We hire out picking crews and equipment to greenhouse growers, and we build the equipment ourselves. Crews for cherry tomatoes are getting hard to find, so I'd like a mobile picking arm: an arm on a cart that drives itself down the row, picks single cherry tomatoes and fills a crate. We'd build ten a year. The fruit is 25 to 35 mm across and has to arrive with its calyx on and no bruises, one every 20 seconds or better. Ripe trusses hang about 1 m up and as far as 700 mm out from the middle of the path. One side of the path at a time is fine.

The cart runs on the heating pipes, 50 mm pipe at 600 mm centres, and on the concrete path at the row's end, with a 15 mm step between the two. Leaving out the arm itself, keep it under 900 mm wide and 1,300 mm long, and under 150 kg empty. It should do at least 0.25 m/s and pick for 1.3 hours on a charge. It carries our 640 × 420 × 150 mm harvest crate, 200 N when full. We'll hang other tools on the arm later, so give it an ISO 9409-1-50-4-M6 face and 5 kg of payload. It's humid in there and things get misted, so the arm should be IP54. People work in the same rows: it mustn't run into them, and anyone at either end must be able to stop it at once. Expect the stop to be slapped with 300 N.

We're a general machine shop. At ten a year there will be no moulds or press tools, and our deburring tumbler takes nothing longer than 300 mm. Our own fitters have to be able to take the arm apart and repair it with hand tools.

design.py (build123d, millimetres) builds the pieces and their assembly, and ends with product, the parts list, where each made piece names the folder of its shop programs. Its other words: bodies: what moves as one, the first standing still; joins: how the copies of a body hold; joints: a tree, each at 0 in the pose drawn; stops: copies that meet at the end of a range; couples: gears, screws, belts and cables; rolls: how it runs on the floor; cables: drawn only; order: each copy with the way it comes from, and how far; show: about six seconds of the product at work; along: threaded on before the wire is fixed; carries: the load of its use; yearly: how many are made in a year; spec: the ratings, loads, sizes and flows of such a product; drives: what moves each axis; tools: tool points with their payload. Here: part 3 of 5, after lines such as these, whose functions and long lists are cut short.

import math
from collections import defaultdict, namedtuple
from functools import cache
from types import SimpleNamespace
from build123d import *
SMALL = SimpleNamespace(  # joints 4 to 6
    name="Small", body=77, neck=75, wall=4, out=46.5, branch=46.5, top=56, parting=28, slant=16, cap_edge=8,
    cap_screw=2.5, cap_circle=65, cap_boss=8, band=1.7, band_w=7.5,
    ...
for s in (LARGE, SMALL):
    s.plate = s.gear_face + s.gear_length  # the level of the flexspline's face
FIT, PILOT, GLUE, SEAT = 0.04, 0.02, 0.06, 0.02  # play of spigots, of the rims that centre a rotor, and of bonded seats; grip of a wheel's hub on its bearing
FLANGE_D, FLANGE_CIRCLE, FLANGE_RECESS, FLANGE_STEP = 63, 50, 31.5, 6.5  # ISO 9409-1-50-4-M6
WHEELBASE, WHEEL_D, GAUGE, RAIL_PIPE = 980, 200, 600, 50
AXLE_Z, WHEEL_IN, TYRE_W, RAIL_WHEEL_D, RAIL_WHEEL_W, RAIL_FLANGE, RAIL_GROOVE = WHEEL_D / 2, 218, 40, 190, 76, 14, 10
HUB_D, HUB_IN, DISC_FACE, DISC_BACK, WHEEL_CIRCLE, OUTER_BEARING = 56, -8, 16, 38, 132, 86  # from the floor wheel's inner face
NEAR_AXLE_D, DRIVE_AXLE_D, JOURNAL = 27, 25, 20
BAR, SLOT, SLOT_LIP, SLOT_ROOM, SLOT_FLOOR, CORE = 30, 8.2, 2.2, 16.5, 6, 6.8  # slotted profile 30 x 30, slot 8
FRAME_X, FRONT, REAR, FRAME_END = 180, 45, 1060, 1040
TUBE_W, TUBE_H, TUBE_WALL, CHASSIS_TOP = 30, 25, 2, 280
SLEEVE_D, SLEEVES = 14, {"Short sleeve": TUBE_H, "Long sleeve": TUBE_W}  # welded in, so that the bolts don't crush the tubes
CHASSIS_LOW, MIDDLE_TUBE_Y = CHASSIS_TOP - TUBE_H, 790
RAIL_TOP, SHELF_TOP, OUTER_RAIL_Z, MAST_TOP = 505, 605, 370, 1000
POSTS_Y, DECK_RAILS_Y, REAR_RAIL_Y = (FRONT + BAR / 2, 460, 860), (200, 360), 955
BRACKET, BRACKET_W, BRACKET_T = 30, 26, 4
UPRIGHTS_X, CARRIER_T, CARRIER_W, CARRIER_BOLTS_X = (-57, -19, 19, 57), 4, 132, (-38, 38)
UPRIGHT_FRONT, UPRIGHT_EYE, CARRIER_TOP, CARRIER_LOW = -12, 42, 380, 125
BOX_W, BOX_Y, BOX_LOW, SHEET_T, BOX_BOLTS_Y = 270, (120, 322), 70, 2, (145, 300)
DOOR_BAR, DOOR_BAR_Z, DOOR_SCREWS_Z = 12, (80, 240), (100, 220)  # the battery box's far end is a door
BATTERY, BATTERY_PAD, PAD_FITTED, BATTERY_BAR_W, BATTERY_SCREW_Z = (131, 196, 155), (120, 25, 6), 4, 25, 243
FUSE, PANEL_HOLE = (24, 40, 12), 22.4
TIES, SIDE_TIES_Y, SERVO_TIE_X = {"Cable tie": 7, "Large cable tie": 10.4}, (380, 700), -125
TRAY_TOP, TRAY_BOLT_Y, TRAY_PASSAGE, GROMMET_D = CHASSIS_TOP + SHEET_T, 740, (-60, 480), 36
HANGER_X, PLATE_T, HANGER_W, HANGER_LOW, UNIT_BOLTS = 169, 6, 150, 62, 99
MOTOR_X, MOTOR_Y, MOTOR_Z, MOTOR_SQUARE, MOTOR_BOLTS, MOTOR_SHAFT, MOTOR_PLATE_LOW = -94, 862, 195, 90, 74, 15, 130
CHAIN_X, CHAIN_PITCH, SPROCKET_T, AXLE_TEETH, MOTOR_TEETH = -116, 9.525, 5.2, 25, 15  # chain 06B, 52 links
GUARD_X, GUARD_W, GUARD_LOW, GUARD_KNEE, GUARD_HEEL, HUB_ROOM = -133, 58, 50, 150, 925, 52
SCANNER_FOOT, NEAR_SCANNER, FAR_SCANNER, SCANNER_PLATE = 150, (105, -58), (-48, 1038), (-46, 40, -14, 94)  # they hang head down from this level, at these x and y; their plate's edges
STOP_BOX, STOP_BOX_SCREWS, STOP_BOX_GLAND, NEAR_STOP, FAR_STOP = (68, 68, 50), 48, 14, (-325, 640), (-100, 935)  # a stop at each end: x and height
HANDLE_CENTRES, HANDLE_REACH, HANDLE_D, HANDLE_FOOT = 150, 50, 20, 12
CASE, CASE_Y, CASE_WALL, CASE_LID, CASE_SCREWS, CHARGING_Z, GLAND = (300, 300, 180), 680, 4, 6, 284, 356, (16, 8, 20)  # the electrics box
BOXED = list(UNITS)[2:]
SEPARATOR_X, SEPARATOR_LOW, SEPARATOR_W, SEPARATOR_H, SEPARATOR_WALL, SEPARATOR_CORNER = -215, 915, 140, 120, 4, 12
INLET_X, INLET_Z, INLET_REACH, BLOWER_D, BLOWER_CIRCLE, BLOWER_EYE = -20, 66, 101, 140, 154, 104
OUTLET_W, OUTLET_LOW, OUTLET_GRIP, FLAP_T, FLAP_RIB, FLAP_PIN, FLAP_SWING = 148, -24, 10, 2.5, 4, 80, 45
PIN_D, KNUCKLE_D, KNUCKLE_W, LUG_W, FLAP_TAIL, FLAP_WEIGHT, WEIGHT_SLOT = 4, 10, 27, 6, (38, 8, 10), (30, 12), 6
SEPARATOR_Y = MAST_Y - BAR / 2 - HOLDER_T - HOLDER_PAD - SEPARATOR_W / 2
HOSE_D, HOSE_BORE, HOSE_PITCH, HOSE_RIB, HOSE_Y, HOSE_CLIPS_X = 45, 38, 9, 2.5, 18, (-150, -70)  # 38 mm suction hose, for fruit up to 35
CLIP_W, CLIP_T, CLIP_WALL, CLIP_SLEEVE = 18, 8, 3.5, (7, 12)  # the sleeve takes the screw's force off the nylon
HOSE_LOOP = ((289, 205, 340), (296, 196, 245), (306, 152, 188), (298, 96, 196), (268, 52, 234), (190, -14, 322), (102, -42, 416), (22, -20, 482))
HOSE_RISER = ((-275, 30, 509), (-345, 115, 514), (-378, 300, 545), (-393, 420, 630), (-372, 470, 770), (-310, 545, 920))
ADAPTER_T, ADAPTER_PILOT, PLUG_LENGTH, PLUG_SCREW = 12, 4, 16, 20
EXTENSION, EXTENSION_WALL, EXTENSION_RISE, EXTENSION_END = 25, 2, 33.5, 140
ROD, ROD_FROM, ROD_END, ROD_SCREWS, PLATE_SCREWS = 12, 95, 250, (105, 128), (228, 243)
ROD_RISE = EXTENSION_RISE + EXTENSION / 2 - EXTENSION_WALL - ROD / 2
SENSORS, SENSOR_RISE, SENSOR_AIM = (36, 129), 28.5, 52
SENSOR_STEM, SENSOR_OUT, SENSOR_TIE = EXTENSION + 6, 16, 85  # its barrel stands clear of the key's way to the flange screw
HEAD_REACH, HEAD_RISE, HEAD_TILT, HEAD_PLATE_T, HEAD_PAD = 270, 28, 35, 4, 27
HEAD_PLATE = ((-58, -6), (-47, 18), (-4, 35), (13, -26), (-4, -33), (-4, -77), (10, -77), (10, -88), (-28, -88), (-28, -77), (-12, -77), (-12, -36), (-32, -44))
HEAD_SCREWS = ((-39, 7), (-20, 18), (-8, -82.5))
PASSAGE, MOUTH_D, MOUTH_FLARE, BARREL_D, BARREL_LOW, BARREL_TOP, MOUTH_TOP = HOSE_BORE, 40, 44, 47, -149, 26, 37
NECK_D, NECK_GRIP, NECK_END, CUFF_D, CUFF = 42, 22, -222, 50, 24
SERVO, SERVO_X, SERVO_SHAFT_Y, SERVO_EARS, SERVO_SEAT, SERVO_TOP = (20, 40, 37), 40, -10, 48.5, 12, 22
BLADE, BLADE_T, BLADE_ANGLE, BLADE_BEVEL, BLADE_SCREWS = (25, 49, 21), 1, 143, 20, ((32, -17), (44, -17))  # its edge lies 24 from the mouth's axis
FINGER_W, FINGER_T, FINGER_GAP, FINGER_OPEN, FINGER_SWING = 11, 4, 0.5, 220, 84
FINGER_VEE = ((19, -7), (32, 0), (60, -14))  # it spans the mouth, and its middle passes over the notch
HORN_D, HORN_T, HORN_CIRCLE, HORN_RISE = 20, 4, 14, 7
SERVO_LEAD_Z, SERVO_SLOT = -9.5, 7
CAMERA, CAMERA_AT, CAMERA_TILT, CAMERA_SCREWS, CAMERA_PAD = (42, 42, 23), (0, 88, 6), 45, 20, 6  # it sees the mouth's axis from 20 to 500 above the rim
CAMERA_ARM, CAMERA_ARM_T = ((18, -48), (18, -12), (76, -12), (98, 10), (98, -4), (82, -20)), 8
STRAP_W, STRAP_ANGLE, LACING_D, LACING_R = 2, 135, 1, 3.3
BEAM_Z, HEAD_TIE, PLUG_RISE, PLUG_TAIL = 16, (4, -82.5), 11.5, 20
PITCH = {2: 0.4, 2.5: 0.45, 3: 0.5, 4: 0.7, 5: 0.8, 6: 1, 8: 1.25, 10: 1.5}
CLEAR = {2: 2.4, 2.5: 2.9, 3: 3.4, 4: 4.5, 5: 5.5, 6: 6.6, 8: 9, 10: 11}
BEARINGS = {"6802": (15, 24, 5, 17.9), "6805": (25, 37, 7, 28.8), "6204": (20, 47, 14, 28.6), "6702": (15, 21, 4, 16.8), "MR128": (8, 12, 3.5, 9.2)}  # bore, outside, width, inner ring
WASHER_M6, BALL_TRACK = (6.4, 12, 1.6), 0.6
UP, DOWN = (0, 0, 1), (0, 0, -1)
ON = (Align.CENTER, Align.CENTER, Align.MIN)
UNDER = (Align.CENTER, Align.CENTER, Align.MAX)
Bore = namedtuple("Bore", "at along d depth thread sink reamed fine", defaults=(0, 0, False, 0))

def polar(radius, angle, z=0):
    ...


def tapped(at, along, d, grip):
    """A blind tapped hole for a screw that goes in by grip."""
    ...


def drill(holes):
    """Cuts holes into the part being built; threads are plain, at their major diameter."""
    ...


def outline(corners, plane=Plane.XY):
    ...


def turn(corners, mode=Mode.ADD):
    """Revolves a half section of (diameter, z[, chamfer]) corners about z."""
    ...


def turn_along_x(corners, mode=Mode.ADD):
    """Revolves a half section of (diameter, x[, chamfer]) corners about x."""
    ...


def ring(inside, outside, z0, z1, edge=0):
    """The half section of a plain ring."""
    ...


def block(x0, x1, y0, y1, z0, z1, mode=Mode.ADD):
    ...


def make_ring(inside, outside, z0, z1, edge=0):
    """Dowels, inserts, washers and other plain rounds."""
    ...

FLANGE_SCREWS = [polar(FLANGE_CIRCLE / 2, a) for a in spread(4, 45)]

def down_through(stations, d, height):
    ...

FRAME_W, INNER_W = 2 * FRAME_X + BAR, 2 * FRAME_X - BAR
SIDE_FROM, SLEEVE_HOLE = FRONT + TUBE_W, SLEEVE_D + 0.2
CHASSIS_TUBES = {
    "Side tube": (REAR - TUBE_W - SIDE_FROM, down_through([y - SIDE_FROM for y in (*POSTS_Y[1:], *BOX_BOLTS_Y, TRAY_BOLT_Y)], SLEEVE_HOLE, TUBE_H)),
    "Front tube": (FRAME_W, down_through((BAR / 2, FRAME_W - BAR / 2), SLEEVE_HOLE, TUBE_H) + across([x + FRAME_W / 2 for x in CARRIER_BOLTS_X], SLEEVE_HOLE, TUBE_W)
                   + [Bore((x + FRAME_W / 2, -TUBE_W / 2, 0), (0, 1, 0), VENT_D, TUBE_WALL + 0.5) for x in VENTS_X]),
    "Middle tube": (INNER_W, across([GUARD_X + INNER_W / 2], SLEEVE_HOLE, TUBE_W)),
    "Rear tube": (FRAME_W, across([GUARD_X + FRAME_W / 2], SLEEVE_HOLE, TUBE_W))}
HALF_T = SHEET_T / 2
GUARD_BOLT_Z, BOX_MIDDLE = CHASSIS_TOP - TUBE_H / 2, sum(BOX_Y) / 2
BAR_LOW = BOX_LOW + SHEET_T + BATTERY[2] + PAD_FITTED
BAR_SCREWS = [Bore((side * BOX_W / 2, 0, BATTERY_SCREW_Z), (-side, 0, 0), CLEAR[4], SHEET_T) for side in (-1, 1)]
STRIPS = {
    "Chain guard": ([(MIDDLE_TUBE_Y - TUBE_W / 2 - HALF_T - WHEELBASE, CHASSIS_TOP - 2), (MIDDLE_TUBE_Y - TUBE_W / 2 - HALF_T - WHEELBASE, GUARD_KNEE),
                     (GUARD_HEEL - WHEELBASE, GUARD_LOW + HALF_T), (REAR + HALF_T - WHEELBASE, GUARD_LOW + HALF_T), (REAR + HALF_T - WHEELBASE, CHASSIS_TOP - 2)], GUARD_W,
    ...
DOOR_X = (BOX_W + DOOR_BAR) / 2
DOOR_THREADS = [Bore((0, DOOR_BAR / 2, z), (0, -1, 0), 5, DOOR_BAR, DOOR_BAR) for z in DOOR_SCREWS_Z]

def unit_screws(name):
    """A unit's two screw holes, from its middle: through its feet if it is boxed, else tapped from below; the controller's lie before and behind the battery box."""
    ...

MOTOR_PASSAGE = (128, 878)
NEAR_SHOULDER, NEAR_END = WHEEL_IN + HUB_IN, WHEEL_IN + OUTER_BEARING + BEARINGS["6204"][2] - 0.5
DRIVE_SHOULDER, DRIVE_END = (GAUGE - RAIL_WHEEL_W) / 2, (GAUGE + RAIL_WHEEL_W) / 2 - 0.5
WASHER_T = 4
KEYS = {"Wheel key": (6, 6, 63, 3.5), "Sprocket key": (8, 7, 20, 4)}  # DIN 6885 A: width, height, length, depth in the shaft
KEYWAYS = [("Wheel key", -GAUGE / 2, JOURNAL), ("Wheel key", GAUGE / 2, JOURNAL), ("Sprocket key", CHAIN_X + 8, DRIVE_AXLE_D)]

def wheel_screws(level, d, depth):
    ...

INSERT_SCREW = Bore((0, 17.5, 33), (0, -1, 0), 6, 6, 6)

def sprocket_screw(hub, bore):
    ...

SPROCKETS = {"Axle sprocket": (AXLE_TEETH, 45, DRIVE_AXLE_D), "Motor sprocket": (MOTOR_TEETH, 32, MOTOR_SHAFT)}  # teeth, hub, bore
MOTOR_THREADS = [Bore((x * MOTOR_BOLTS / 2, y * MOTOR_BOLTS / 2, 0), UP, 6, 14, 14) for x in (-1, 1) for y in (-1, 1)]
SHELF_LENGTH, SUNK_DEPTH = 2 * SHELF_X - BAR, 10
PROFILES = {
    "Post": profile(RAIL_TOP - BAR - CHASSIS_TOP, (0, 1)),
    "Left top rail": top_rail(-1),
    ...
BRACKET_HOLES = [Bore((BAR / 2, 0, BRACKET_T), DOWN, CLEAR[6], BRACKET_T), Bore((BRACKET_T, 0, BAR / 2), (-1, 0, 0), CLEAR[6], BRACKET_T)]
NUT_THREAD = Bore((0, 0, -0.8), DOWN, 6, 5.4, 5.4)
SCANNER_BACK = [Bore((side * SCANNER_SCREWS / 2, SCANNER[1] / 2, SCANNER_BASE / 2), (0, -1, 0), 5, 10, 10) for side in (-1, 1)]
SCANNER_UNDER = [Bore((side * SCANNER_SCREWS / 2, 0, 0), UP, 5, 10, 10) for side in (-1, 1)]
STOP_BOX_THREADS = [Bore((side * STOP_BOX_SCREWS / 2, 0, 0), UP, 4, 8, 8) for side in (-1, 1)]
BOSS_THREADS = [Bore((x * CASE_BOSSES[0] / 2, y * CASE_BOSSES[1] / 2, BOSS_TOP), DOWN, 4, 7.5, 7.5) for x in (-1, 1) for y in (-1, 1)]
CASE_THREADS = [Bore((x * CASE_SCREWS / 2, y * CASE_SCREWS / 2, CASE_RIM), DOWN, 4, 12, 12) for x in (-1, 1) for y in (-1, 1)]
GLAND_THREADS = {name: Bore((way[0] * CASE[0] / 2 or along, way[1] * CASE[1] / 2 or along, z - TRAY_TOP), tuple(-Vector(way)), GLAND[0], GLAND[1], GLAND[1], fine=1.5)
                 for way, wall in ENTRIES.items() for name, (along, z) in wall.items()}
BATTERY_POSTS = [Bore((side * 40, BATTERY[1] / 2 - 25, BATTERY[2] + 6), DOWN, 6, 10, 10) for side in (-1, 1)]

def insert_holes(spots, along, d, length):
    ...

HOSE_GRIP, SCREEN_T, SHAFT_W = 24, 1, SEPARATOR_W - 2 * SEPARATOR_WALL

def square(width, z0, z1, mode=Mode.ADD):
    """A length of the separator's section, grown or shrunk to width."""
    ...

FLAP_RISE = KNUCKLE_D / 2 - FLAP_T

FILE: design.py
FLAP_PLACE, LUGS_W = Pos(-FLAP_PIN, 0, OUTLET_LOW + FLAP_RISE), KNUCKLE_W + 1 + 2 * LUG_W
WEIGHT_HOLE = Bore((-FLAP_TAIL[0], -FLAP_TAIL[2] / 2 - FLAP_WEIGHT[1], 0), (0, 1, 0), CLEAR[8], FLAP_TAIL[2] + 2 * FLAP_WEIGHT[1])


def make_outlet():
    near, far = [(FLAP_PLACE * Rot(0, FLAP_SWING, 0) * Pos(-reach, 0, FLAP_TAIL[1] / 2)).position for reach in (7, 13)]  # where the open flap's tail lies
    pin, wall = FLAP_PLACE.position, 2 - OUTLET_W / 2
    with BuildPart() as outlet:
        with BuildSketch(Plane.XZ):
            with Locations((pin.X, pin.Z)):
                Circle(KNUCKLE_D / 2)
            add(outline([(pin.X, OUTLET_LOW + 0.5), (wall, OUTLET_LOW + 0.5), (wall, near.Z), (pin.X, near.Z)]))
        extrude(amount=LUGS_W / 2, both=True)
        block(pin.X - KNUCKLE_D, 0, LUG_W - LUGS_W / 2, LUGS_W / 2 - LUG_W, OUTLET_LOW - KNUCKLE_D, 0, Mode.SUBTRACT)
        extrude(outline([(near.X, near.Z), (wall, near.Z), (wall, far.Z), (far.X, far.Z)], Plane.XZ), LUGS_W / 2, both=True)  # the stop
        square(OUTLET_W, OUTLET_LOW, OUTLET_GRIP)
        square(SHAFT_W, OUTLET_LOW, 0, Mode.SUBTRACT)
        square(SEPARATOR_W + 0.4, 0, OUTLET_GRIP, Mode.SUBTRACT)
        drill([Bore((pin.X, -LUGS_W / 2, pin.Z), (0, 1, 0), PIN_D + 0.2, LUGS_W)])
    return outlet.part


def make_flap():
    """The separator's whole floor. The weights on its tail are set to just shut it, and suction holds it; with the blower off, two fruits tip it open."""
    (reach, height, width), under = FLAP_TAIL, -FLAP_RISE - FLAP_T
    with BuildPart() as flap:
        with BuildSketch(Plane.XY.offset(-FLAP_RISE)):
            Rectangle(FLAP_PIN, KNUCKLE_W, align=(Align.MIN, Align.CENTER))
            with Locations((FLAP_PIN, 0)):
                RectangleRounded(OUTLET_W, OUTLET_W, SEPARATOR_CORNER + SEPARATOR_WALL)
        extrude(amount=-FLAP_T)
        # A tapered rib under the neck takes the blow when the loaded flap meets its stop
        extrude(outline([(0, under), (0, under - FLAP_RIB), (FLAP_PIN, under)], Plane.XZ), KNUCKLE_W / 2, both=True)
        with BuildSketch(Plane.XZ):
            Rectangle(reach, height, align=(Align.MAX, Align.CENTER))
            with Locations((-reach, 0)):
                SlotCenterToCenter(WEIGHT_SLOT, 17)
                SlotCenterToCenter(WEIGHT_SLOT, WEIGHT_HOLE.d, mode=Mode.SUBTRACT)
        extrude(amount=width / 2, both=True)
        Cylinder(KNUCKLE_D / 2, KNUCKLE_W, rotation=(90, 0, 0))
        drill([Bore((0, -KNUCKLE_W / 2, 0), (0, 1, 0), PIN_D + 0.6, KNUCKLE_W)])
    return flap.part


def make_flap_weight():
    return make_ring(WEIGHT_HOLE.d, FLAP_WEIGHT[0], 0, FLAP_WEIGHT[1], 0.5)


def make_hose():
    """The run that lies on the cart: round the slack loop, across the near end, and up to the separator."""
    level, inlet = RAIL_TOP, Vector(SEPARATOR_X + INLET_X, SEPARATOR_Y - INLET_REACH, SEPARATOR_LOW + INLET_Z)
    with BuildLine() as path:
        Spline(*HOSE_LOOP, (HOSE_CLIPS_X[1] + 10, HOSE_Y, level), tangents=(DOWN, (-1, 0, 0)), tangent_scalars=(1, 1))
        Line((HOSE_CLIPS_X[1] + 10, HOSE_Y, level), (HOSE_CLIPS_X[0] - 10, HOSE_Y, level))
        Spline((HOSE_CLIPS_X[0] - 10, HOSE_Y, level), *HOSE_RISER, inlet - (0, 15, 0), tangents=((-1, 0, 0), (0, 1, 0)), tangent_scalars=(1, 1))
        Line(inlet - (0, 15, 0), inlet + (0, HOSE_GRIP, 0))
    line, planes, across_it = path.wire(), [], Vector(1, 0, 0)
    count = 2 * round(line.length / HOSE_PITCH)
    for k in range(count + 1):
        along = line.tangent_at(k / count)
        across_it = (across_it - along * across_it.dot(along)).normalized()
        planes.append(Plane(line.position_at(k / count), across_it, along))
    cuff = count - round(2 * (HOSE_GRIP + 10) / HOSE_PITCH)
    ribs = [Wire.make_circle(HOSE_D / 2 - HOSE_RIB * (k % 2 and k < cuff), plane) for k, plane in enumerate(planes) if k <= cuff or k == count]
    bore = [Wire.make_circle(HOSE_BORE / 2, plane) for plane in planes[::-2]]
    with BuildPart() as hose:
        add(Solid.make_loft([*ribs, *bore, ribs[0]], ruled=True), clean=False)
    return hose.part


CLIP_SCREW = Bore((0, POSTS_Y[0] - HOSE_Y, CLIP_T), DOWN, CLIP_SLEEVE[1] + 0.2, CLIP_T)


def make_hose_clip():
    bore = HOSE_D - 0.6
    with BuildPart() as clip:
        turn_along_x(ring(bore, bore + 2 * CLIP_WALL, -CLIP_W / 2, CLIP_W / 2))
        block(-CLIP_W / 2, CLIP_W / 2, HOSE_D / 2, CLIP_SCREW.at[1] + CLIP_W / 2, 0, CLIP_T)
        drill([CLIP_SCREW])
    return clip.part


def make_clip_sleeve():
    return make_ring(*CLIP_SLEEVE, 0, CLIP_T)


def tie_rise(name):
    return TIES[name] / 2 + 2.5


def make_tie(name):
    """An adhesive mount with its tie drawn shut; the leads run along x."""
    with BuildPart() as tie:
        Box(10, 10, 2, align=ON)
        with BuildSketch(Plane.YZ):
            with Locations((0, tie_rise(name))):
                Circle(TIES[name] / 2 + 1)
                Circle(TIES[name] / 2, mode=Mode.SUBTRACT)
        extrude(amount=1.5, both=True)
    return tie.part


STRAP_EYE = SMALL.neck / 2 + tie_rise("Cable tie")


def make_wrist_strap():
    """A tie round the wrist's neck, drawn tight, with an eye for the head's leads."""
    with BuildPart() as strap:
        with BuildSketch():
            Circle(SMALL.neck / 2 + 1.2)
            with Locations((STRAP_EYE - 2, 0)):
                SlotCenterToCenter(4, TIES["Cable tie"] + 2)
            with Locations((STRAP_EYE, 0)):
                Circle(TIES["Cable tie"] / 2, mode=Mode.SUBTRACT)
            Circle(SMALL.neck / 2 - 0.02, mode=Mode.SUBTRACT)
        extrude(amount=STRAP_W / 2, both=True)
    return strap.part


# ---------------------------------------------------------------- the tool
# The adapter's z leaves the flange, and its y points to the extension.
PLUG = EXTENSION - 2 * EXTENSION_WALL - 0.2
DIAMOND_PIN = 6, 6, 10, 1.6  # across, head, shank and lands
ADAPTER_DOWEL, PLUG_THREAD = (0, -FLANGE_CIRCLE / 2), Bore((0, EXTENSION_RISE + PLUG / 2, PLUG_SCREW), (0, -1, 0), 4, PLUG, PLUG)


def adapter_holes():
    return [*[Bore((x, y, ADAPTER_T), DOWN, CLEAR[6], ADAPTER_T) for x, y, _ in FLANGE_SCREWS], Bore((*ADAPTER_DOWEL, ADAPTER_T), DOWN, 5.98, ADAPTER_T, reamed=True)]


def make_diamond_pin():
    """The head stands out of the adapter and bears on two lands, across the line to the pilot: it only clocks the tool."""
    (d, head, shank, land), slope = DIAMOND_PIN, math.tan(math.radians(30))
    long, short = d / 2 + land / 2 / slope, land / 2 + d / 2 * slope
    with BuildPart() as pin:
        turn([(0, -head), (d - 0.01, -head, 0.6), (d - 0.01, 0), (d, 0), (d, shank, 0.6), (0, shank)])
        with BuildSketch():
            Circle(d)
            Polygon((long, 0), (0, short), (-long, 0), (0, -short), align=None, mode=Mode.SUBTRACT)
        extrude(amount=-head, mode=Mode.SUBTRACT)
    return pin.part


def adapter_outline():
    with BuildSketch() as sketch:
        Circle(FLANGE_D / 2)
        RectangleRounded(EXTENSION, EXTENSION_RISE + EXTENSION / 2, 2, align=(Align.CENTER, Align.MIN))
        fillet([v for v in sketch.vertices() if abs(math.hypot(v.X, v.Y) - FLANGE_D / 2) < 0.01 and v.Y > 1], 6.5)
    return sketch.sketch


def plug_outline():
    with BuildSketch(Plane.XY.offset(ADAPTER_T)) as sketch:
        with Locations((0, EXTENSION_RISE)):
            RectangleRounded(PLUG, PLUG, 2)
    return sketch.sketch


def make_adapter():
    with BuildPart() as adapter:
        extrude(adapter_outline(), ADAPTER_T)
        extrude(plug_outline(), PLUG_LENGTH)
        Cylinder((FLANGE_RECESS - FIT) / 2, ADAPTER_PILOT, align=UNDER)
        drill([*adapter_holes(), PLUG_THREAD])
    return adapter.part


def extension_holes():
    """Along x, from the flange's face."""
    half, low = EXTENSION / 2, SENSOR_RISE - EXTENSION_RISE
    return [*down_through([PLUG_SCREW], CLEAR[4], EXTENSION), *[Bore((x, 0, half), DOWN, CLEAR[4], EXTENSION_WALL + 0.5) for x in ROD_SCREWS],
            *[Bore((x, -half, low), (0, 1, 0), CLEAR[5], EXTENSION) for x in SENSORS]]


def make_extension():
    with BuildPart() as tube:
        with BuildSketch(Plane.YZ.offset(ADAPTER_T)):
            Rectangle(EXTENSION, EXTENSION)
            Rectangle(EXTENSION - 2 * EXTENSION_WALL, EXTENSION - 2 * EXTENSION_WALL, mode=Mode.SUBTRACT)
        extrude(amount=EXTENSION_END - ADAPTER_T)
        drill(extension_holes())
    return tube.part


def make_extension_plug():
    """It closes the tube's end round the rod."""
    half = EXTENSION / 2 - EXTENSION_WALL - 0.1
    with BuildPart() as plug:
        block(EXTENSION_END - 5, EXTENSION_END, -half, half, -half, half)
        block(EXTENSION_END - 5, EXTENSION_END, -ROD / 2 - 0.2, ROD / 2 + 0.2, half - ROD - 0.1, half, Mode.SUBTRACT)
    return plug.part


def rod_holes():
    return [*[tapped((x, 0, ROD / 2), DOWN, 4, 6) for x in ROD_SCREWS], *[tapped((x, ROD / 2, 0), (0, -1, 0), 4, 6) for x in PLATE_SCREWS]]


def make_rod():
    with BuildPart() as rod:
        block(ROD_FROM, ROD_END, -ROD / 2, ROD / 2, -ROD / 2, ROD / 2)
        drill(rod_holes())
    return rod.part

def make_distance_sensor():
    """An angled optical head; its M5 stem goes right through the tube, and is locked by a nut on the outside once the head is aimed."""
    with BuildPart() as sensor:
        turn([(0, -SENSOR_STEM), (5, -SENSOR_STEM, 0.4), (5, 0), (10, 0), (10, SENSOR_OUT + 5.5, 1), (0, SENSOR_OUT + 5.5)])
        with Locations(Pos(0, 0, SENSOR_OUT) * Rot(0, 90, 0)):
            Cylinder(4.5, 26, align=ON)
    return sensor.part


# The head's z runs up the passage, its x points to the plants, and its plate lies toward -y.
HEAD_ON_TOOL = Pos(HEAD_REACH, ROD / 2 + HEAD_PLATE_T + HEAD_PAD, HEAD_RISE) * Rot(0, HEAD_TILT, 0)
ROD_ON_PLATE = [(p.X, p.Z) for p in [(HEAD_ON_TOOL.inverse() * Pos(x, 0, ROD_RISE)).position for x in PLATE_SCREWS]]
PIVOT, CAMERA_PLACE = Pos(SERVO_X, 0, 0), Pos(*CAMERA_AT) * Rot(CAMERA_TILT, 0, 0)
BLADE_PLACE = PIVOT * Rot(0, 0, BLADE_ANGLE)
HEAD_INSERTS = {
    "plate": insert_holes([(x, -HEAD_PAD, z) for x, z in HEAD_SCREWS], (0, 1, 0), 3, 4),
    "neck": insert_holes([(0, BARREL_D / 2 + 4, BARREL_LOW + NECK_GRIP / 2)], (0, -1, 0), 3, 4),
    "servo": insert_holes([(SERVO_X, side * SERVO_EARS / 2 - SERVO_SHAFT_Y, SERVO_SEAT) for side in (-1, 1)], DOWN, 3, 4),
    "blade": insert_holes([tuple((BLADE_PLACE * Pos(x, y, BARREL_TOP)).position) for x, y in BLADE_SCREWS], DOWN, 3, 4)}
CAMERA_THREADS = [Bore((side * CAMERA_SCREWS / 2, 0, 0), UP, 3, 5, 5) for side in (-1, 1)]
BEAM_HOLE = Bore((-BARREL_D / 2 - 4, 0, BEAM_Z), (1, 0, 0), 5.3, 10)  # level with the middle of a fruit that hangs in the mouth
NECK_HOLE = Bore((0, NECK_D / 2, BARREL_LOW + NECK_GRIP / 2), (0, -1, 0), CLEAR[3], 3)


def make_head_plate():
    with BuildPart() as plate:
        with BuildSketch() as face:
            add(outline(HEAD_PLATE))
            fillet(face.vertices(), 2)
            for spots, d in ((HEAD_SCREWS, 3), (ROD_ON_PLATE, 4)):
                with Locations(*spots):
                    Circle(CLEAR[d] / 2, mode=Mode.SUBTRACT)
        extrude(amount=HEAD_PLATE_T)
    return plate.part


def blade_lug(z0, z1):
    """It stands out round the blade, and stops short of the servo."""
    with BuildPart() as lug:
        with Locations(BLADE_PLACE * Pos(BLADE[0] - 3, -BLADE[2], z0)):
            Box(BLADE[1] - BLADE[0] + 5, BLADE[2] + 8, z1 - z0, align=Align.MIN)
        if z0 < SERVO_TOP:
            split(bisect_by=Plane.YZ.offset(SERVO_X - SERVO[0] / 2 - 0.5), keep=Keep.BOTTOM)
    return lug.part


def make_head_body():
    near, far, outer = -SERVO_SHAFT_Y - SERVO[1] / 2, -SERVO_SHAFT_Y + SERVO[1] / 2, SERVO_X + SERVO[0] / 2
    floor, inner, toe = SERVO_TOP - SERVO[2] - 0.5, BARREL_D / 2 - 8, outer + 12
    with BuildPart() as body:
        turn([(0, BARREL_LOW), (BARREL_D, BARREL_LOW, 1), (BARREL_D, BARREL_TOP), (0, BARREL_TOP)])
        extrude(outline([(-46, 1), (0, 1), (0, BARREL_TOP), (-26, BARREL_TOP), (-46, 15)], Plane.XZ.offset(HEAD_PAD)), 14, dir=(0, 1, 0))  # pads for the plate
        block(HEAD_SCREWS[2][0] - 6, HEAD_SCREWS[2][0] + 6, -HEAD_PAD, -10, HEAD_SCREWS[2][1] - 5, HEAD_SCREWS[2][1] + 5)
        extrude(outline([(inner, floor - 3), (toe, floor - 3), (outer + 2.5, SERVO_SEAT), (inner, SERVO_SEAT)], Plane.XZ.offset(9 - near)), SERVO[1] + 18, dir=(0, 1, 0))  # the servo's cradle
        extrude(outline([(20, floor - 3), (toe, floor - 3), (68, -34), (45, -133), (20, -133)], Plane.XZ), 6, both=True)  # strut
        extrude(outline([(28, -58), (54, -50), (41, -118), (28, -118)], Plane.XZ), 7, both=True, mode=Mode.SUBTRACT)
        extrude(outline(CAMERA_ARM, Plane.YZ.offset(CAMERA_AT[0])), CAMERA_ARM_T / 2, both=True)
        with Locations(CAMERA_PLACE):
            Box(CAMERA[0] - 8, CAMERA[1] - 8, CAMERA_PAD, align=UNDER)
            Box(CAMERA[0] + 1, CAMERA[1] + 1, CAMERA[2], align=ON, mode=Mode.SUBTRACT)
            drill([Bore(hole.at, DOWN, CLEAR[3], CAMERA_PAD) for hole in CAMERA_THREADS])
        add(blade_lug(BARREL_TOP - 10, BARREL_TOP))
        with Locations(*[Plane(origin=hole.at, z_dir=hole.along) for hole in (BEAM_HOLE, *HEAD_INSERTS["neck"])]):
            Cylinder(5.5, 8, align=ON)
        block(SERVO_X - SERVO[0] / 2 - 0.3, toe, near - 0.3, far + 0.3, floor, SERVO_SEAT, Mode.SUBTRACT)  # the servo slides in from the side, its lead in a slot
        block(SERVO_X - SERVO_SLOT / 2 - 1, toe, near - 9, near, SERVO_LEAD_Z - SERVO_SLOT / 2, SERVO_LEAD_Z + SERVO_SLOT / 2, Mode.SUBTRACT)
        turn([(0, BARREL_LOW), (NECK_D + 0.4, BARREL_LOW), (NECK_D + 0.4, BARREL_LOW + NECK_GRIP), (PASSAGE, BARREL_LOW + NECK_GRIP), (PASSAGE, BARREL_TOP), (0, BARREL_TOP)], Mode.SUBTRACT)
        drill([*sum(HEAD_INSERTS.values(), []), BEAM_HOLE, NECK_HOLE._replace(along=(0, 1, 0))])
    return body.part


def make_mouth():
    """The blade lies flush in its top, and is bare only at the end of a notch that takes a stalk but no fruit."""
    with BuildPart() as mouth_piece:
        turn([(0, BARREL_TOP), (BARREL_D, BARREL_TOP), (BARREL_D, MOUTH_TOP, 0.4), (0, MOUTH_TOP)])
        add(blade_lug(BARREL_TOP, MOUTH_TOP))
        turn([(0, BARREL_TOP), (PASSAGE, BARREL_TOP), (MOUTH_D, MOUTH_TOP - 4), (MOUTH_FLARE, MOUTH_TOP), (0, MOUTH_TOP)], Mode.SUBTRACT)
        with Locations(Rot(0, 0, BLADE_ANGLE - 135)):  # the notch's flanks run out into the rim
            block(0, MOUTH_D / 2 - 0.2, 0, MOUTH_D / 2 - 0.2, BARREL_TOP, MOUTH_TOP, Mode.SUBTRACT)
        with Locations(BLADE_PLACE):
            block(BLADE[0] - 0.2, BLADE[1] + 0.2, -BLADE[2], 0.2, MOUTH_TOP - BLADE_T, MOUTH_TOP, Mode.SUBTRACT)
        drill([Bore(hole.at, UP, CLEAR[3], MOUTH_TOP - BARREL_TOP) for hole in HEAD_INSERTS["blade"]])
    return mouth_piece.part


def make_neck():
    """The hose is bonded into its cuff; with one screw out, both come off the head for washing."""
    cuff, top = NECK_END + CUFF, BARREL_LOW + NECK_GRIP
    with BuildPart() as neck:
        turn([(HOSE_D + 0.4, NECK_END, 0.5), (CUFF_D, NECK_END, 0.5), (CUFF_D, cuff, 1), (NECK_D + 3, cuff), (NECK_D + 3, BARREL_LOW), (NECK_D, BARREL_LOW),
              (NECK_D, top, 0.5), (PASSAGE, top, 0.5), (PASSAGE, cuff - 4), (HOSE_D + 0.4, cuff - 4)])
        drill([NECK_HOLE])
    return neck.part


def make_blade(ground=True):
    """Its edge lies on x, flush with the top, over which the finger passes."""
    with BuildPart() as blade:
        with BuildSketch():
            add(outline([(BLADE[0], 0), (BLADE[0], -BLADE[2], 2), (BLADE[1], -BLADE[2], 2), (BLADE[1], 0)]))
            with Locations(*BLADE_SCREWS):
                Circle(CLEAR[3] / 2, mode=Mode.SUBTRACT)
        extrude(amount=BLADE_T)
        if ground:
            extrude(outline([(0, 0), (0, BLADE_T), (-BLADE_T / math.tan(math.radians(BLADE_BEVEL)), 0)], Plane.YZ), BLADE[1], dir=(1, 0, 0), mode=Mode.SUBTRACT)
    return blade.part


FINGER_LOW, HORN_TOP = MOUTH_TOP + FINGER_GAP, SERVO_TOP + HORN_RISE
HORN_THREADS = [Bore((0, side * HORN_CIRCLE / 2, HORN_TOP), DOWN, 3, HORN_T, HORN_T) for side in (-1, 1)]


def make_finger():
    """Its blunt vee gathers the stalk from anywhere in the mouth, and leads it down the notch to the edge."""
    top, (heel, middle, tip) = FINGER_LOW + FINGER_T, FINGER_VEE
    corners = [(0, heel[1]), (*heel, 1), middle, (*tip, 1), (tip[0] + 2, tip[1] + 4, 1), (middle[0] + 4, FINGER_W, 3), (0, FINGER_W)]
    with BuildPart() as finger:
        extrude(outline(corners, Plane.XY.offset(FINGER_LOW)), FINGER_T, dir=UP)
        turn(ring(0, HORN_D + 4, HORN_TOP, top))
        drill([Bore(hole.at, UP, CLEAR[3], top - HORN_TOP) for hole in HORN_THREADS])
    return finger.part


def make_servo():
    """About its shaft."""
    with BuildPart() as servo:
        with Locations((0, -SERVO_SHAFT_Y, SERVO_TOP)):
            Box(*SERVO, align=UNDER)
        with Locations((0, -SERVO_SHAFT_Y, SERVO_SEAT)):
            Box(SERVO[0] - 2, SERVO_EARS + 6, 2.5, align=ON)
        turn([(0, SERVO_TOP - 9), (12, SERVO_TOP - 9), (12, SERVO_TOP - 4), (8, SERVO_TOP - 4), (8, SERVO_TOP), (0, SERVO_TOP)], Mode.SUBTRACT)
        drill([Bore((0, hole.at[1], SERVO_SEAT), UP, CLEAR[3], 2.5) for hole in HEAD_INSERTS["servo"]])
    return servo.part


def make_servo_shaft():
    """With the metal disc horn that it is sold with."""
    with BuildPart() as shaft:
        turn([(0, SERVO_TOP - 8.95), (11.9, SERVO_TOP - 8.95), (11.9, SERVO_TOP - 4.05), (7.9, SERVO_TOP - 4.05), (7.9, HORN_TOP - HORN_T),
              (HORN_D, HORN_TOP - HORN_T), (HORN_D, HORN_TOP), (0, HORN_TOP)])
        drill(HORN_THREADS)
    return shaft.part


def make_camera():
    """Its two lenses lie along y, the way of its wider field."""
    with BuildPart() as camera:
        with BuildSketch():
            RectangleRounded(*CAMERA[:2], 8)
        extrude(amount=CAMERA[2])
        drill([Bore((0, side * 9, CAMERA[2]), DOWN, 9, 1) for side in (-1, 1)] + CAMERA_THREADS)
    return camera.part


def make_beam_sensor():
    with BuildPart() as sensor:
        turn([(0, -8), (5, -8, 0.4), (5, 0), (8, 0), (8, 8, 0.5), (0, 8)])
    return sensor.part


# ---------------------------------------------------------------- where the copies stand
PIECES, PLACES, BODIES = {}, defaultdict(list), defaultdict(list, cart=[])
JOINS, JOINTS, STOPS, COUPLES, DRIVES, CABLES, ORDER = [], [], [], [], [], [], []
ALU, CAST, STEEL, PROFILE, STAINLESS = "aluminium 6061-T6", "aluminium A356", "mild steel S235", "aluminium 6063-T6", "stainless steel 304"
GREY, BLUE, DARK, BRIGHT, BLACK = "#7f8796 paint", "#9fd0f5 paint", "#3b3a42 paint", "aluminium", "black plastic"
SCREW_NAMES = {"ISO4762": "Cap screw", "ISO7380": "Button screw", "ISO10642": "Countersunk screw", "ISO4026": "Set screw"}


def made(name, material, finish, folder=None, **more):
    PIECES[name] = {"folder": (folder or name).lower().replace(" ", "_"), "material": material, "finish": finish, **more}


def bought(name, sold_as, material, finish, grams, **more):
    PIECES[name] = {"bought": sold_as, "material": material, "finish": finish, "grams": grams, **more}


def threads(holes, male=False):
    return [{"male": male, "d": h.d, "pitch": h.fine or PITCH[h.d], "from": list(h.at), "to": list(Vector(h.at) + Vector(h.along) * (h.thread or h.depth))} for h in holes]


def put(piece, place=Location(), body="cart"):
    PLACES[piece].append(place)
    BODIES[body].append(name := f"{piece}-{len(PLACES[piece])}")
    return name


def standard(piece, sold_as, place, body="cart"):
    PIECES[piece] = {"bought": sold_as, **({"finish": "zinc steel"} if "M6" in sold_as or "M8" in sold_as or "M10" in sold_as else {})}
    return put(piece, place, body)


def point(frame, *at):
    return [round(v, 3) for v in (frame * Pos(*at)).position]


def heading(frame, *along):
    return [round(v, 6) + 0.0 for v in ((frame * Pos(*along)).position - frame.position).normalized()]


def step(names, along=None, travel=0, frame=Location()):
    """One step of the order; without a direction, the first piece of a group."""
    names = [names] if isinstance(names, str) else list(names)
    return {"put": names, **({"from": heading(frame, *along), "travel": travel} if along else {})}


def group(name, steps, along, travel, frame=Location()):
    return [{"group": name, "steps": steps}, step("@" + name, along, travel, frame)]


def screws(kind, d, length, holes, frame=Location(), body="cart", lift=0):
    """A screw in each hole, its head lift above the mouth; gives the steps that put them in. In tapped metal they are set with thread locker."""
    steps = {}
    for hole in holes:
        place = frame * Plane(origin=Vector(hole.at) - Vector(hole.along) * lift, z_dir=-Vector(hole.along)).location
        name = standard(f"{SCREW_NAMES[kind]} M{d}x{length}", f"{kind} M{d}x{length}", place, body)
        steps.setdefault(tuple(heading(place, *UP)), step([], UP, length + 2, place))["put"].append(name)
    return list(steps.values())


def bearing(code, place, inner_body, outer_body):
    return [standard(f"Bearing {code} inner ring", f"BEARING {code}", place, inner_body),
            standard(f"Bearing {code} outer ring", f"BEARING {code}", place, outer_body)]


def hinge(name, on, moves, frame, **more):
    JOINTS.append({"name": name, "type": "hinge", "on": on, "moves": moves, "at": point(frame, 0, 0, 0), "axis": heading(frame, *UP), **more})


def run(body, corners, radius, frame=Location()):
    """The points of a cable that follows corners, each rounded to radius."""
    corners = [Vector(c) for c in corners]
    ways = [(b - a).normalized() for a, b in zip(corners, corners[1:])]
    spots = [(corners[0], ways[0])]
    for corner, before, after in zip(corners[1:], ways, ways[1:]):
        cut = radius * math.tan(math.radians(before.get_angle(after)) / 2)
        spots += [(corner - before * cut, before), (corner + after * cut, after)]
    spots.append((corners[-1], ways[-1]))
    spots = [s for s, last in zip(spots, [None, *spots]) if not last or (s[0] - last[0]).length > 0.3]
    return [[body, point(frame, *at), heading(frame, *way)] for at, way in spots]


def hang(*spots):
    """The points of a cable that hangs free between its ties; each (body, point) pair names the link that is nearest."""
    at = [Vector(p) for _, p in spots]
    ways = [(b - a).normalized() for a, b in zip(at, at[1:])]
    return [[body, list(p), heading(Location(), *(before + after))] for (body, _), p, before, after in zip(spots, at, [ways[0], *ways], [*ways, ways[-1]])]


def hank(frame, radius, turns, pitch):
    """The spots of a cable's spare length, wound from the frame's x about its z."""
    return [("cart", point(frame, *polar(radius, 45 * k, pitch * k / 8))) for k in range(round(8 * turns) + 1)]


def backward(points):
    return [[body, at, [-v + 0.0 for v in way]] for body, at, way in reversed(points)]


def cable(d, finish, through):
    CABLES.append({"d": d, "finish": finish, "through": through})


def copies(piece, part):
    return [place * part for place in PLACES[piece]]


# ---------------------------------------------------------------- the cart, from the chassis up
LEFT, RIGHT, NEAR, FAR = (-1, 0, 0), (1, 0, 0), (0, -1, 0), (0, 1, 0)
ALONG_Y, STANDING, SIDEWAYS, FACING = Rot(0, 0, 90), Rot(0, -90, 0), Plane.YZ.location, Plane.XZ.location
SIDES = (-1, 1)
for name in (*CHASSIS_TUBES, *SLEEVES, *STRIPS, "Upright", "Back plate", "Top angle", "Hanger", "Motor plate", "Near axle", "Inner cheek", "Outer cheek", "Box end", "Tray",
             "Switch panel", "Door bar", "Battery door", "Stop plate", "Scanner plate"):
    made(name, STEEL, DARK)
for name in PROFILES:
    made(name, PROFILE, BRIGHT)
made("Drive axle", "steel C45", "zinc steel")
made("Rail wheel", "acetal (POM)", "#23232b plastic")
made("Bearing spacer", ALU, BRIGHT)
made("End washer", "stainless steel 303", "stainless steel")
made("Deck", ALU, BRIGHT)
made("Holder", "aluminium 5052-H32", BRIGHT)
made("Mounting plate", "aluminium 5052-H32", BRIGHT)
made("Separator", "PA12", "#4a4e58 paint")
made("Screen", STAINLESS, "stainless steel")
made("Outlet", "PA12", "#2f55d4 paint")
made("Flap", "PA12", "black paint")
made("Flap weight", "stainless steel 303", "stainless steel")
made("Battery pad", "foam", "black rubber")  # closed-cell EPDM
for name in ("Catch pad", "Flap pad", "Crate mat"):
    made(name, "foam", "light grey rubber")  # soft, closed-cell, food grade
made("Hose clip", "PA12", "black paint")
made("Clip sleeve", ALU, BRIGHT)
WHEEL_UNIT, BEARING_UNIT = "rubber-tyred wheel 200 x 40, steel centre, seat 47", "two-bolt flange bearing unit, bore 25, sealed"
GEAR_MOTOR = "gear motor 24 V 200 W, 60:1, 50 rpm, 27 N m, with encoder and power-off brake with latching hand release"
bought("Floor wheel", WHEEL_UNIT, STEEL, "#7d93a8 paint", 1500)
bought("Floor tyre", WHEEL_UNIT, "rubber NR", "#3c3e4a rubber", 380)
DRIVE_WHEEL_UNIT = "vee-groove drive wheel 200 x 76, rubber on an aluminium centre, bore 20 with keyway"
bought("Drive wheel", DRIVE_WHEEL_UNIT, "aluminium A380", "#1f2027 paint", 2100)
bought("Drive tyre", DRIVE_WHEEL_UNIT, "rubber NR", "#1f2027 rubber", 440)
bought("Bearing flange", BEARING_UNIT, "cast iron", DARK, 480)
bought("Bearing insert", BEARING_UNIT, "bearing steel 100Cr6", "steel", 200, threads=threads([INSERT_SCREW]))
bought("Gear motor", GEAR_MOTOR, "aluminium A380", DARK, 4500, threads=threads(MOTOR_THREADS))
bought("Gear motor shaft", GEAR_MOTOR, "steel C45", "steel", 130)
bought("Chain", "roller chain 06B-1, 52 links with connecting link", "steel C45", "blackened steel", 190)
for name, (teeth, hub, bore) in SPROCKETS.items():
    bought(name, f"sprocket 06B-1, {teeth} teeth, bore {bore} with keyway", "steel C45", "blackened steel", 10 * teeth, threads=threads([sprocket_screw(hub, bore)]))
for name, (width, height, length, _) in KEYS.items():
    bought(name, f"parallel key DIN 6885 A {width} x {height} x {length}", "steel C45", "steel", round(width * height * length / 130))
bought("Corner bracket", "cast corner bracket 30 x 30, slot 8", "aluminium A380", BRIGHT, 21)
bought("Slot nut", "hammer nut M6, slot 8", STEEL, "zinc steel", 3, threads=threads([NUT_THREAD]))
bought("End cap", "end cap for profile 30 x 30", "PA6", BLACK, 3)
bought("Tube plug", "ribbed end plug for tube 30 x 25", "LDPE", BLACK, 3)
bought("Grommet", f"rubber grommet for a {GROMMET_D} hole", "rubber EPDM", "black rubber", 4)
for part, grams in (("inner", 36), ("outer", 70)):
    bought(f"Bearing 6204 {part} ring", "sealed ball bearing 6204-2RS, {} x {} x {}".format(*BEARINGS["6204"]), "bearing steel 100Cr6", "steel", grams)
bought("Battery", "sealed lead battery 12 V 35 Ah", "ABS", "dark grey plastic", 10500, threads=threads(BATTERY_POSTS))
bought("Main fuse", "battery terminal fuse holder with fuse 32 V 60 A", "PBT-GF30", BLACK, 45)
for name, d in TIES.items():
    bought(name, f"self-adhesive mount 10 x 10 with cable tie, for a bundle of {d:.0f}", "PA6", BLACK, 0.5)
bought("Wrist strap", "cable tie 300 x 2 with a mounting eye", "PA6", BLACK, 1, flexible=True)
bought("Crate", "vented harvest crate 640 x 420 x 150", "PP", "#ff8c3a plastic", 1450)
bought("Blower", "brushless suction blower 24 V 200 W, 6 kPa", "PP", "#2f7fe0 plastic", 900)
bought("Hose", f"corrugated suction hose {HOSE_D} x {HOSE_BORE}, smooth bore, food grade", "TPE", "#1c1e2a plastic", 600, flexible=True)
bought("Panel nut", "lock nut M22 x 1.5", "PA6", BLACK, 2, threads=[{"male": False, "d": 22, "pitch": 1.5, "from": [0, 0, 0], "to": [0, 0, 5]}])
STOP_UNIT = "latching emergency stop button in a box 68 x 68, IP65, two break contacts 24 V 3 A"
bought("Stop button", STOP_UNIT, "PA6", "red plastic", 50)
bought("Stop box", STOP_UNIT, "PA6", "yellow plastic", 110, threads=threads(STOP_BOX_THREADS))
bought("Handle", f"bridge handle, centres {HANDLE_CENTRES}, for M6", "PA6-GF30", BLACK, 75)
bought("Electrics box", "enclosure 300 x 300 x 180, IP65, with wall lugs, blind bosses and threaded entries", "ABS", "dark grey plastic", 1350,
       threads=threads([*CASE_THREADS, *GLAND_THREADS.values(), *BOSS_THREADS]))
bought("Aisle sensor", "safety laser scanner 80 x 80 x 95, 270 degrees, switched fields up to 3 m, two outputs, IP65, 24 V 6 W", "aluminium A380", "black paint", 500,
       threads=threads(SCANNER_BACK + SCANNER_UNDER))
bought("Electrics lid", "lid with foamed-in gasket for enclosure 300 x 300", "ABS", "dark grey plastic", 480)
bought("Cable gland", "cable gland M16 x 1.5, IP68, for leads of 4 to 8", "PA6", BLACK, 6, threads=threads([Bore((0, 0, 0), DOWN, *GLAND[:2], fine=1.5)], male=True))
for name, sold_as, finish, grams in (("Reset button", "push button 22 mm, one make contact 24 V 3 A", "blue plastic", 30),
                                     ("Charging socket", "panel socket 22 mm with cap, two poles 24 V 20 A and a pilot contact, IP65", BLACK, 45),
                                     ("Isolator", "rotary battery isolator switch 22 mm, 24 V 63 A", BLACK, 70)):
    bought(name, sold_as, "PA6", finish, grams, threads=[{"male": True, "d": 22, "pitch": 1.5, "from": [0, 0, 0], "to": [0, 0, -14]}])
for name, sold_as, finish, grams in (
        ("Arm controller", "arm controller, 24 V in with soft start, 48 V 15 A out, limited and fused, with safe stop input and brake resistor, in its film wrap", "#a9b4d2 plastic", 7500),
        ("Vision computer", "fanless vision computer 24 V 60 W, IP65, with sealed sockets", "#24243a paint", 4200),
        ("Contactor", "DC contactor 24 V 80 A with mirror contact, coil 24 V with suppressor", "grey plastic", 420),
        ("Safety relay", "configurable safety relay 24 V, eight two-channel inputs, instant and off-delayed outputs, field switching, feedback loop", "yellow plastic", 300),
        ("Converter", "DC converter 24 V to 7.4 V 5 A, with soft start", BRIGHT, 320),
        ("Terminal block", "fused distribution block 24 V 80 A, three rails", "grey plastic", 260),
        ("Motor driver", "two-channel motor driver 24 V 20 A with soft start, safe stop input, brake output and encoder input", "black paint", 330),
        ("Charging fuse", "covered fuse holder with fuse 32 V 15 A", BLACK, 45)):
    bought(name, sold_as, "ABS", finish, grams, **({} if name in BOXED else {"threads": threads(unit_screws(name))}))


def fit(piece, place, along=None, travel=40, body="cart", steps=ORDER):
    """Places a copy, and puts it next in the order."""
    steps.append(step(name := put(piece, place, body), along, travel))
    return name


def bolts(kind, d, length, holes, grip, frame=Location(), body="cart"):
    """Screws through holes, with a lock nut at grip from the head."""
    places = [frame * Plane(origin=Vector(h.at) + Vector(h.along) * grip, z_dir=h.along).location for h in holes]
    nuts = [step(standard(f"Lock nut M{d}", f"ISO10511 M{d}", place, body), UP, length - grip + 1, place) for place in places]
    return screws(kind, d, length, holes, frame, body) + nuts


def inserts(holes, d, length, host, frame, body="cart"):
    steps = []
    for hole in holes:
        name = standard(f"Insert M{d}x{length}", f"INSERT M{d}x{length}", frame * Plane(origin=hole.at, z_dir=-Vector(hole.along)).location, body)
        JOINS.append([name, host, "press"])  # knurled, and melted in with a hot tip
        steps.append(step(name, -Vector(hole.along), length + 2, frame))
    return steps


def slot_nut(at, outward, slot):
    """Dropped into the slot and turned a quarter."""
    name = put("Slot nut", Plane(origin=at, x_dir=slot, z_dir=outward).location)
    return {**step(name, outward, 10), "turn": {"at": list(Vector(at)), "axis": list(Vector(outward)), "angle": 90}}


def corner_bracket(corner, first, second, first_slot=None, access=None):
    """Its legs run from the corner along first and second; the slots run with them, or the first along first_slot. Inside the frame, the screws come from access."""
    frame = Plane(origin=corner, x_dir=first, z_dir=second).location
    steps = [slot_nut(point(frame, BAR / 2, 0, 0), second, first_slot or first), slot_nut(point(frame, 0, 0, BAR / 2), first, second)]
    fit("Corner bracket", frame, Vector(first) + Vector(second), 20, steps=steps)
    driven = screws("ISO7380", 6, 12, BRACKET_HOLES, frame)
    return steps + [{"put": s["put"], "path": [list(Vector(s["from"]) * (BRACKET + 6)), list(Vector(access) * 70)]} if access else s for s in driven]


def end_cap(host, at, outward):
    JOINS.append([fit("End cap", Plane(origin=at, x_dir=RIGHT, z_dir=outward).location, outward, 12), host, "press"])  # its pin's ribs are left off


def sunk_screws(holes):
    """Across one profile, into the core of the next."""
    return [{**driven, "travel": 55} for driven in screws("ISO4762", 8, 40, holes, lift=-SUNK_DEPTH)]


def weld(*pairs):
    JOINS.extend([a, b, "weld"] for a, b in pairs)  # MAG fillets; those round the sleeves are dressed flush


def stop_button(spot, y, outward, plate, steps):
    """Screwed from behind to the face of a plate at y; gives the end of its gland."""
    place = Plane(origin=(spot[0], y, spot[1]), x_dir=(-outward[1], 0, 0), z_dir=outward).location
    steps += [step([put("Stop box", place), put("Stop button", place * Pos(0, 0, STOP_BOX[2]))], outward, 20), *screws("ISO7380", 4, plate + 6, STOP_BOX_THREADS, place, lift=plate)]
    return point(place, 0, -STOP_BOX[1] / 2 - STOP_BOX_GLAND, STOP_BOX[2] / 2)


def panel_device(name, place, wall, steps):
    """Through a wall, with its nut behind."""
    fit(name, place, heading(place, *UP), 50, steps=steps)
    fit("Panel nut", place * Pos(0, 0, -wall - 5), heading(place, *DOWN), 50, steps=steps)


def tie(name, at, outward, way, host, frame=Location(), body="cart"):
    """Stuck onto a face of host; gives the middle of its loop."""
    place = frame * Plane(origin=at, x_dir=way, z_dir=outward).location
    JOINS.append([fit(name, place, heading(place, *UP), 6, body), host, "glue"])
    return point(place, 0, 0, tie_rise(name))


# Chassis
TUBE_Z = CHASSIS_TOP - TUBE_H / 2


def chassis_tube(name, place, along=None):
    tube = fit(name, place, along)
    for hole in (hole for hole in CHASSIS_TUBES[name][1] if hole.d == SLEEVE_HOLE):
        sleeve = next(name for name, length in SLEEVES.items() if length == hole.depth)
        weld((fit(sleeve, place * Plane(origin=hole.at, z_dir=hole.along).location, heading(place, *hole.along)), tube))
    return tube


front_tube = chassis_tube("Front tube", Pos(-FRAME_W / 2, FRONT + TUBE_W / 2, TUBE_Z))
side_tubes = [chassis_tube("Side tube", Pos(side * FRAME_X, SIDE_FROM, TUBE_Z) * ALONG_Y, UP) for side in SIDES]
middle_tube = chassis_tube("Middle tube", Pos(-INNER_W / 2, MIDDLE_TUBE_Y, TUBE_Z), UP)
rear_tube = chassis_tube("Rear tube", Pos(-FRAME_W / 2, REAR - TUBE_W / 2, TUBE_Z), FAR)
hangers = [fit("Hanger", Pos(side * (HANGER_X + PLATE_T / 2) - PLATE_T / 2, WHEELBASE, AXLE_Z) * SIDEWAYS, DOWN) for side in SIDES]
motor_plate = fit("Motor plate", Pos(MOTOR_X - PLATE_T, MOTOR_Y, MOTOR_Z) * SIDEWAYS, DOWN)
weld((fit("Scanner plate", Pos(*FAR_SCANNER, SCANNER_FOOT + CARRIER_T) * Rot(180, 0, 0), RIGHT), motor_plate))
weld(*[(tube, cross) for tube in side_tubes for cross in (front_tube, middle_tube, rear_tube)], *zip(hangers, side_tubes), (motor_plate, middle_tube), (motor_plate, rear_tube))
for tube, y in ((front_tube, FRONT + TUBE_W / 2), (rear_tube, REAR - TUBE_W / 2)):
    JOINS += [[fit("Tube plug", Pos(side * FRAME_W / 2, y, TUBE_Z) * Rot(0, 0, 90 - 90 * side), (side, 0, 0), 12), tube, "press"] for side in SIDES]

# The near axle in its carrier
steps = []
back_plate = fit("Back plate", Pos(0, FRONT, CARRIER_LOW) * FACING, steps=steps)
uprights = [fit("Upright", Pos(x - CARRIER_T / 2, 0, AXLE_Z) * SIDEWAYS, NEAR, steps=steps) for x in UPRIGHTS_X]
ANGLE = Pos(0, FRONT, CARRIER_TOP + CARRIER_T) * Rot(180, 0, 0)
top_angle = fit("Top angle", ANGLE, UP, steps=steps)
weld((fit("Scanner plate", Pos(*NEAR_SCANNER, SCANNER_FOOT), RIGHT, steps=steps), uprights[-1]))
near_axle = fit("Near axle", Pos(0, 0, AXLE_Z) * SIDEWAYS, RIGHT, NEAR_END + 80, steps=steps)
weld(*[(plate, other) for plate in uprights for other in (back_plate, top_angle, near_axle)])
ORDER += group("axle carrier", steps, NEAR, 60)
ORDER += bolts("ISO4762", 8, 45, [Bore((x, FRONT - CARRIER_T, TUBE_Z), FAR, 0, 0) for x in CARRIER_BOLTS_X], CARRIER_T + TUBE_W)

# Motor, chain and drive axle
MOTOR, DRIVE_AXLE = Pos(MOTOR_X, MOTOR_Y, MOTOR_Z) * SIDEWAYS, Pos(0, WHEELBASE, AXLE_Z) * SIDEWAYS
gear_motor = [put("Gear motor", MOTOR), put("Gear motor shaft", MOTOR, "motor shaft")]
washers = [standard("Washer M6", "ISO7089 M6", MOTOR * Pos(*hole.at[:2], -PLATE_T - WASHER_M6[2])) for hole in MOTOR_THREADS]
ORDER += [step(gear_motor, RIGHT, 50), step(washers, LEFT, 10), *screws("ISO4762", 6, 16, MOTOR_THREADS, MOTOR, lift=PLATE_T + WASHER_M6[2])]
MOTOR_SPROCKET, AXLE_SPROCKET = MOTOR * Pos(0, 0, CHAIN_X - MOTOR_X) * Rot(180, 0, 0), DRIVE_AXLE * Pos(0, 0, CHAIN_X)


def set_screw(hole, bore, frame, body):
    """Its tip bears on the shaft."""
    return screws("ISO4026", 6, 8, [hole], frame, body, 8 - (hole.at[1] - bore / 2))


motor_sprocket = fit("Motor sprocket", MOTOR_SPROCKET, LEFT, 30, "motor shaft")
ORDER += set_screw(sprocket_screw(32, MOTOR_SHAFT), MOTOR_SHAFT, MOTOR_SPROCKET, "motor shaft")
steps = []
drive_axle = fit("Drive axle", DRIVE_AXLE, body="drive axle", steps=steps)
KEY_PLACES = [(key, DRIVE_AXLE * Pos(d / 2 - KEYS[key][3], 0, z)) for key, z, d in KEYWAYS]
fit(*KEY_PLACES[2], FAR, 10, "drive axle", steps)
axle_sprocket = fit("Axle sprocket", AXLE_SPROCKET, LEFT, DRIVE_END, "drive axle", steps)
steps += set_screw(sprocket_screw(45, DRIVE_AXLE_D), DRIVE_AXLE_D, AXLE_SPROCKET, "drive axle")
BEARING_UNITS = [Plane(origin=(side * HANGER_X, WHEELBASE, AXLE_Z), x_dir=(0, side, 0), z_dir=(-side, 0, 0)).location for side in SIDES]
for place in BEARING_UNITS:
    steps += [step([put("Bearing flange", place), put("Bearing insert", place, "drive axle")], DOWN, DRIVE_END - HANGER_X + 45, place),
              *set_screw(INSERT_SCREW, DRIVE_AXLE_D, place, "drive axle")]
ORDER += group("drive axle", steps, DOWN, 90)
for place in BEARING_UNITS:
    ORDER += bolts("ISO4762", 10, 35, [Bore((side * UNIT_BOLTS / 2, 0, -PLATE_T), UP, 0, 0) for side in SIDES], PLATE_T + 13, place)
chain = put("Chain", AXLE_SPROCKET)
ORDER.append({"put": [chain], "in_place": "opened"})
GUARD = Pos(GUARD_X, WHEELBASE, 0) * ALONG_Y
steps = []
guard = fit("Chain guard", GUARD, steps=steps)
for name, side in (("Inner cheek", 1), ("Outer cheek", -1)):
    weld((fit(name, Pos(GUARD_X + side * (GUARD_W - SHEET_T) / 2 - HALF_T, WHEELBASE, 0) * SIDEWAYS, (side, 0, 0), 10, steps=steps), guard))
ORDER += group("chain case", steps, DOWN, 240)
ORDER += bolts("ISO4762", 8, 45, STRIPS["Chain guard"][2], SHEET_T + TUBE_W, GUARD)
hinge("drive axle", "cart", "drive axle", DRIVE_AXLE)
hinge("motor shaft", "cart", "motor shaft", MOTOR)
COUPLES.append({"follows": "motor shaft", "drive": "drive axle", "between": [motor_sprocket, axle_sprocket], "belt": chain})
# 27 N m through 15 : 25 teeth; the 15 mm step from rail to path asks 45 N m with a full crate
DRIVES.append({"joint": "drive axle", "by": gear_motor, "rated": 45, "peak": 68, "speed": 180, "brake": True})

# Wheels
ROLLING = [["drive axle"]]
for side, word, key in zip(SIDES, ("left", "right"), KEY_PLACES):
    outward, wheel, steps = (side, 0, 0), f"{word} wheel", []
    fit(*key, FAR, 10, "drive axle")
    place = Plane(origin=(side * GAUGE / 2, WHEELBASE, AXLE_Z), x_dir=FAR, z_dir=outward).location
    driven = [put(piece, place, "drive axle") for piece in ("Drive wheel", "Drive tyre")]
    ORDER.append(step(driven, outward, 90))
    ROLLING[0].append(driven[1])
    end = Plane(origin=(side * (DRIVE_END + 0.5), WHEELBASE, AXLE_Z), z_dir=outward).location
    fit("End washer", end, outward, 10, "drive axle")
    ORDER += screws("ISO4762", 8, 20, [Bore((0, 0, WASHER_T), DOWN, 0, 0)], end, "drive axle")
    hub = Plane(origin=(side * WHEEL_IN, 0, AXLE_Z), x_dir=FAR, z_dir=outward).location
    disc, tyre = put("Floor wheel", hub, wheel), put("Floor tyre", hub, wheel)
    inner, outer = ([put(f"Bearing 6204 {part} ring", hub * Pos(0, 0, level), body) for part, body in (("inner", "cart"), ("outer", wheel))] for level in (HUB_IN, OUTER_BEARING))
    steps += [step([disc, tyre]), step(inner, DOWN, 20, hub)]
    fit("Bearing spacer", hub, outward, 60, steps=steps)
    rail_wheel = fit("Rail wheel", hub, outward, 60, wheel, steps)
    steps += [step(outer, UP, 40, hub), *screws("ISO7380", 6, 35, wheel_screws(DISC_FACE, 0, 0), hub, wheel)]
    ORDER += group(wheel, steps, outward, 120)
    end = hub * Pos(0, 0, NEAR_END + 0.5 - WHEEL_IN)
    fit("End washer", end, outward, 30)
    ORDER += screws("ISO4762", 8, 20, [Bore((0, 0, WASHER_T), DOWN, 0, 0)], end)
    JOINS += [[inner[1], disc, "press"], [outer[1], rail_wheel, "press"]]  # should the plastic relax, shoulder and end washer still shut the bearing in
    hinge(wheel, "cart", wheel, Pos(side * WHEEL_IN, 0, AXLE_Z) * SIDEWAYS)
    ROLLING.append([wheel, tyre])

# Batteries, tray and electrics
BOX, steps = Pos(0, BOX_MIDDLE, 0), []
battery_box = fit("Battery box", BOX, steps=steps)
box_end = fit("Box end", Pos(0, BOX_Y[0] + SHEET_T, BOX_LOW + SHEET_T) * FACING, UP, 190, steps=steps)

DOOR_BARS = [Pos(side * DOOR_X, BOX_Y[1] - DOOR_BAR / 2, 0) for side in SIDES]
weld((box_end, battery_box), *[(fit("Door bar", place, FAR, 20, steps=steps), battery_box) for place in DOOR_BARS])
BATTERIES = [BOX * Pos((side * BATTERY[0] - PAD_FITTED) / 2, (SHEET_T - PAD_FITTED) / 2, BOX_LOW + SHEET_T) for side in SIDES]


def battery_pads(host, inward, spots, steps):
    places = [Plane(origin=(*at, BOX_LOW + BATTERY[2] / 2), x_dir=UP, z_dir=inward).location for at in spots]
    JOINS.extend([fit("Battery pad", place, inward, 10, steps=steps), host, "glue"] for place in places)


battery_pads(battery_box, LEFT, [(BOX_W / 2 - SHEET_T, BOX_MIDDLE + side * BATTERY[1] / 4) for side in SIDES], steps)
for place in BATTERIES:
    fit("Battery", place, UP, 190, steps=steps)
bar_steps = []
battery_bar = fit("Battery bar", BOX, steps=bar_steps)
for place in BATTERIES:
    pad = Plane(origin=(math.copysign(BATTERY_PAD[0] / 2 + 4, place.position.X), BOX_MIDDLE, BAR_LOW), x_dir=RIGHT, z_dir=DOWN).location
    JOINS.append([fit("Battery pad", pad, DOWN, 10, steps=bar_steps), battery_bar, "glue"])
steps += group("battery bar", bar_steps, UP, 40) + bolts("ISO7380", 4, 10, BAR_SCREWS, 2 * SHEET_T, BOX)
TERMINALS = [Bore(point(place, *post.at), DOWN, 0, 0) for place in BATTERIES for post in BATTERY_POSTS]  # plus, minus, plus, minus
fit("Main fuse", Pos(*TERMINALS[0].at), UP, steps=steps)
steps += screws("ISO7380", 6, 20, TERMINALS[:1], lift=FUSE[2]) + screws("ISO7380", 6, 8, TERMINALS[1:])
door_steps = []
battery_pads(fit("Battery door", Pos(0, BOX_Y[1] + SHEET_T, 0) * FACING, steps=door_steps), NEAR, [(place.position.X, BOX_Y[1]) for place in BATTERIES], door_steps)
steps += group("battery door", door_steps, FAR, 20)
for place in DOOR_BARS:
    steps += screws("ISO4762", 5, 12, DOOR_THREADS, place, lift=SHEET_T)
ORDER += group("battery box", steps, DOWN, 50)
steps = []
tray = fit("Tray", Pos(0, 0, CHASSIS_TOP), steps=steps)
for spot in (TRAY_PASSAGE, MOTOR_PASSAGE):
    JOINS.append([fit("Grommet", Pos(*spot, CHASSIS_TOP), UP, 8, steps=steps), tray, "snap"])
CASE_PLACE = Pos(0, CASE_Y, TRAY_TOP)
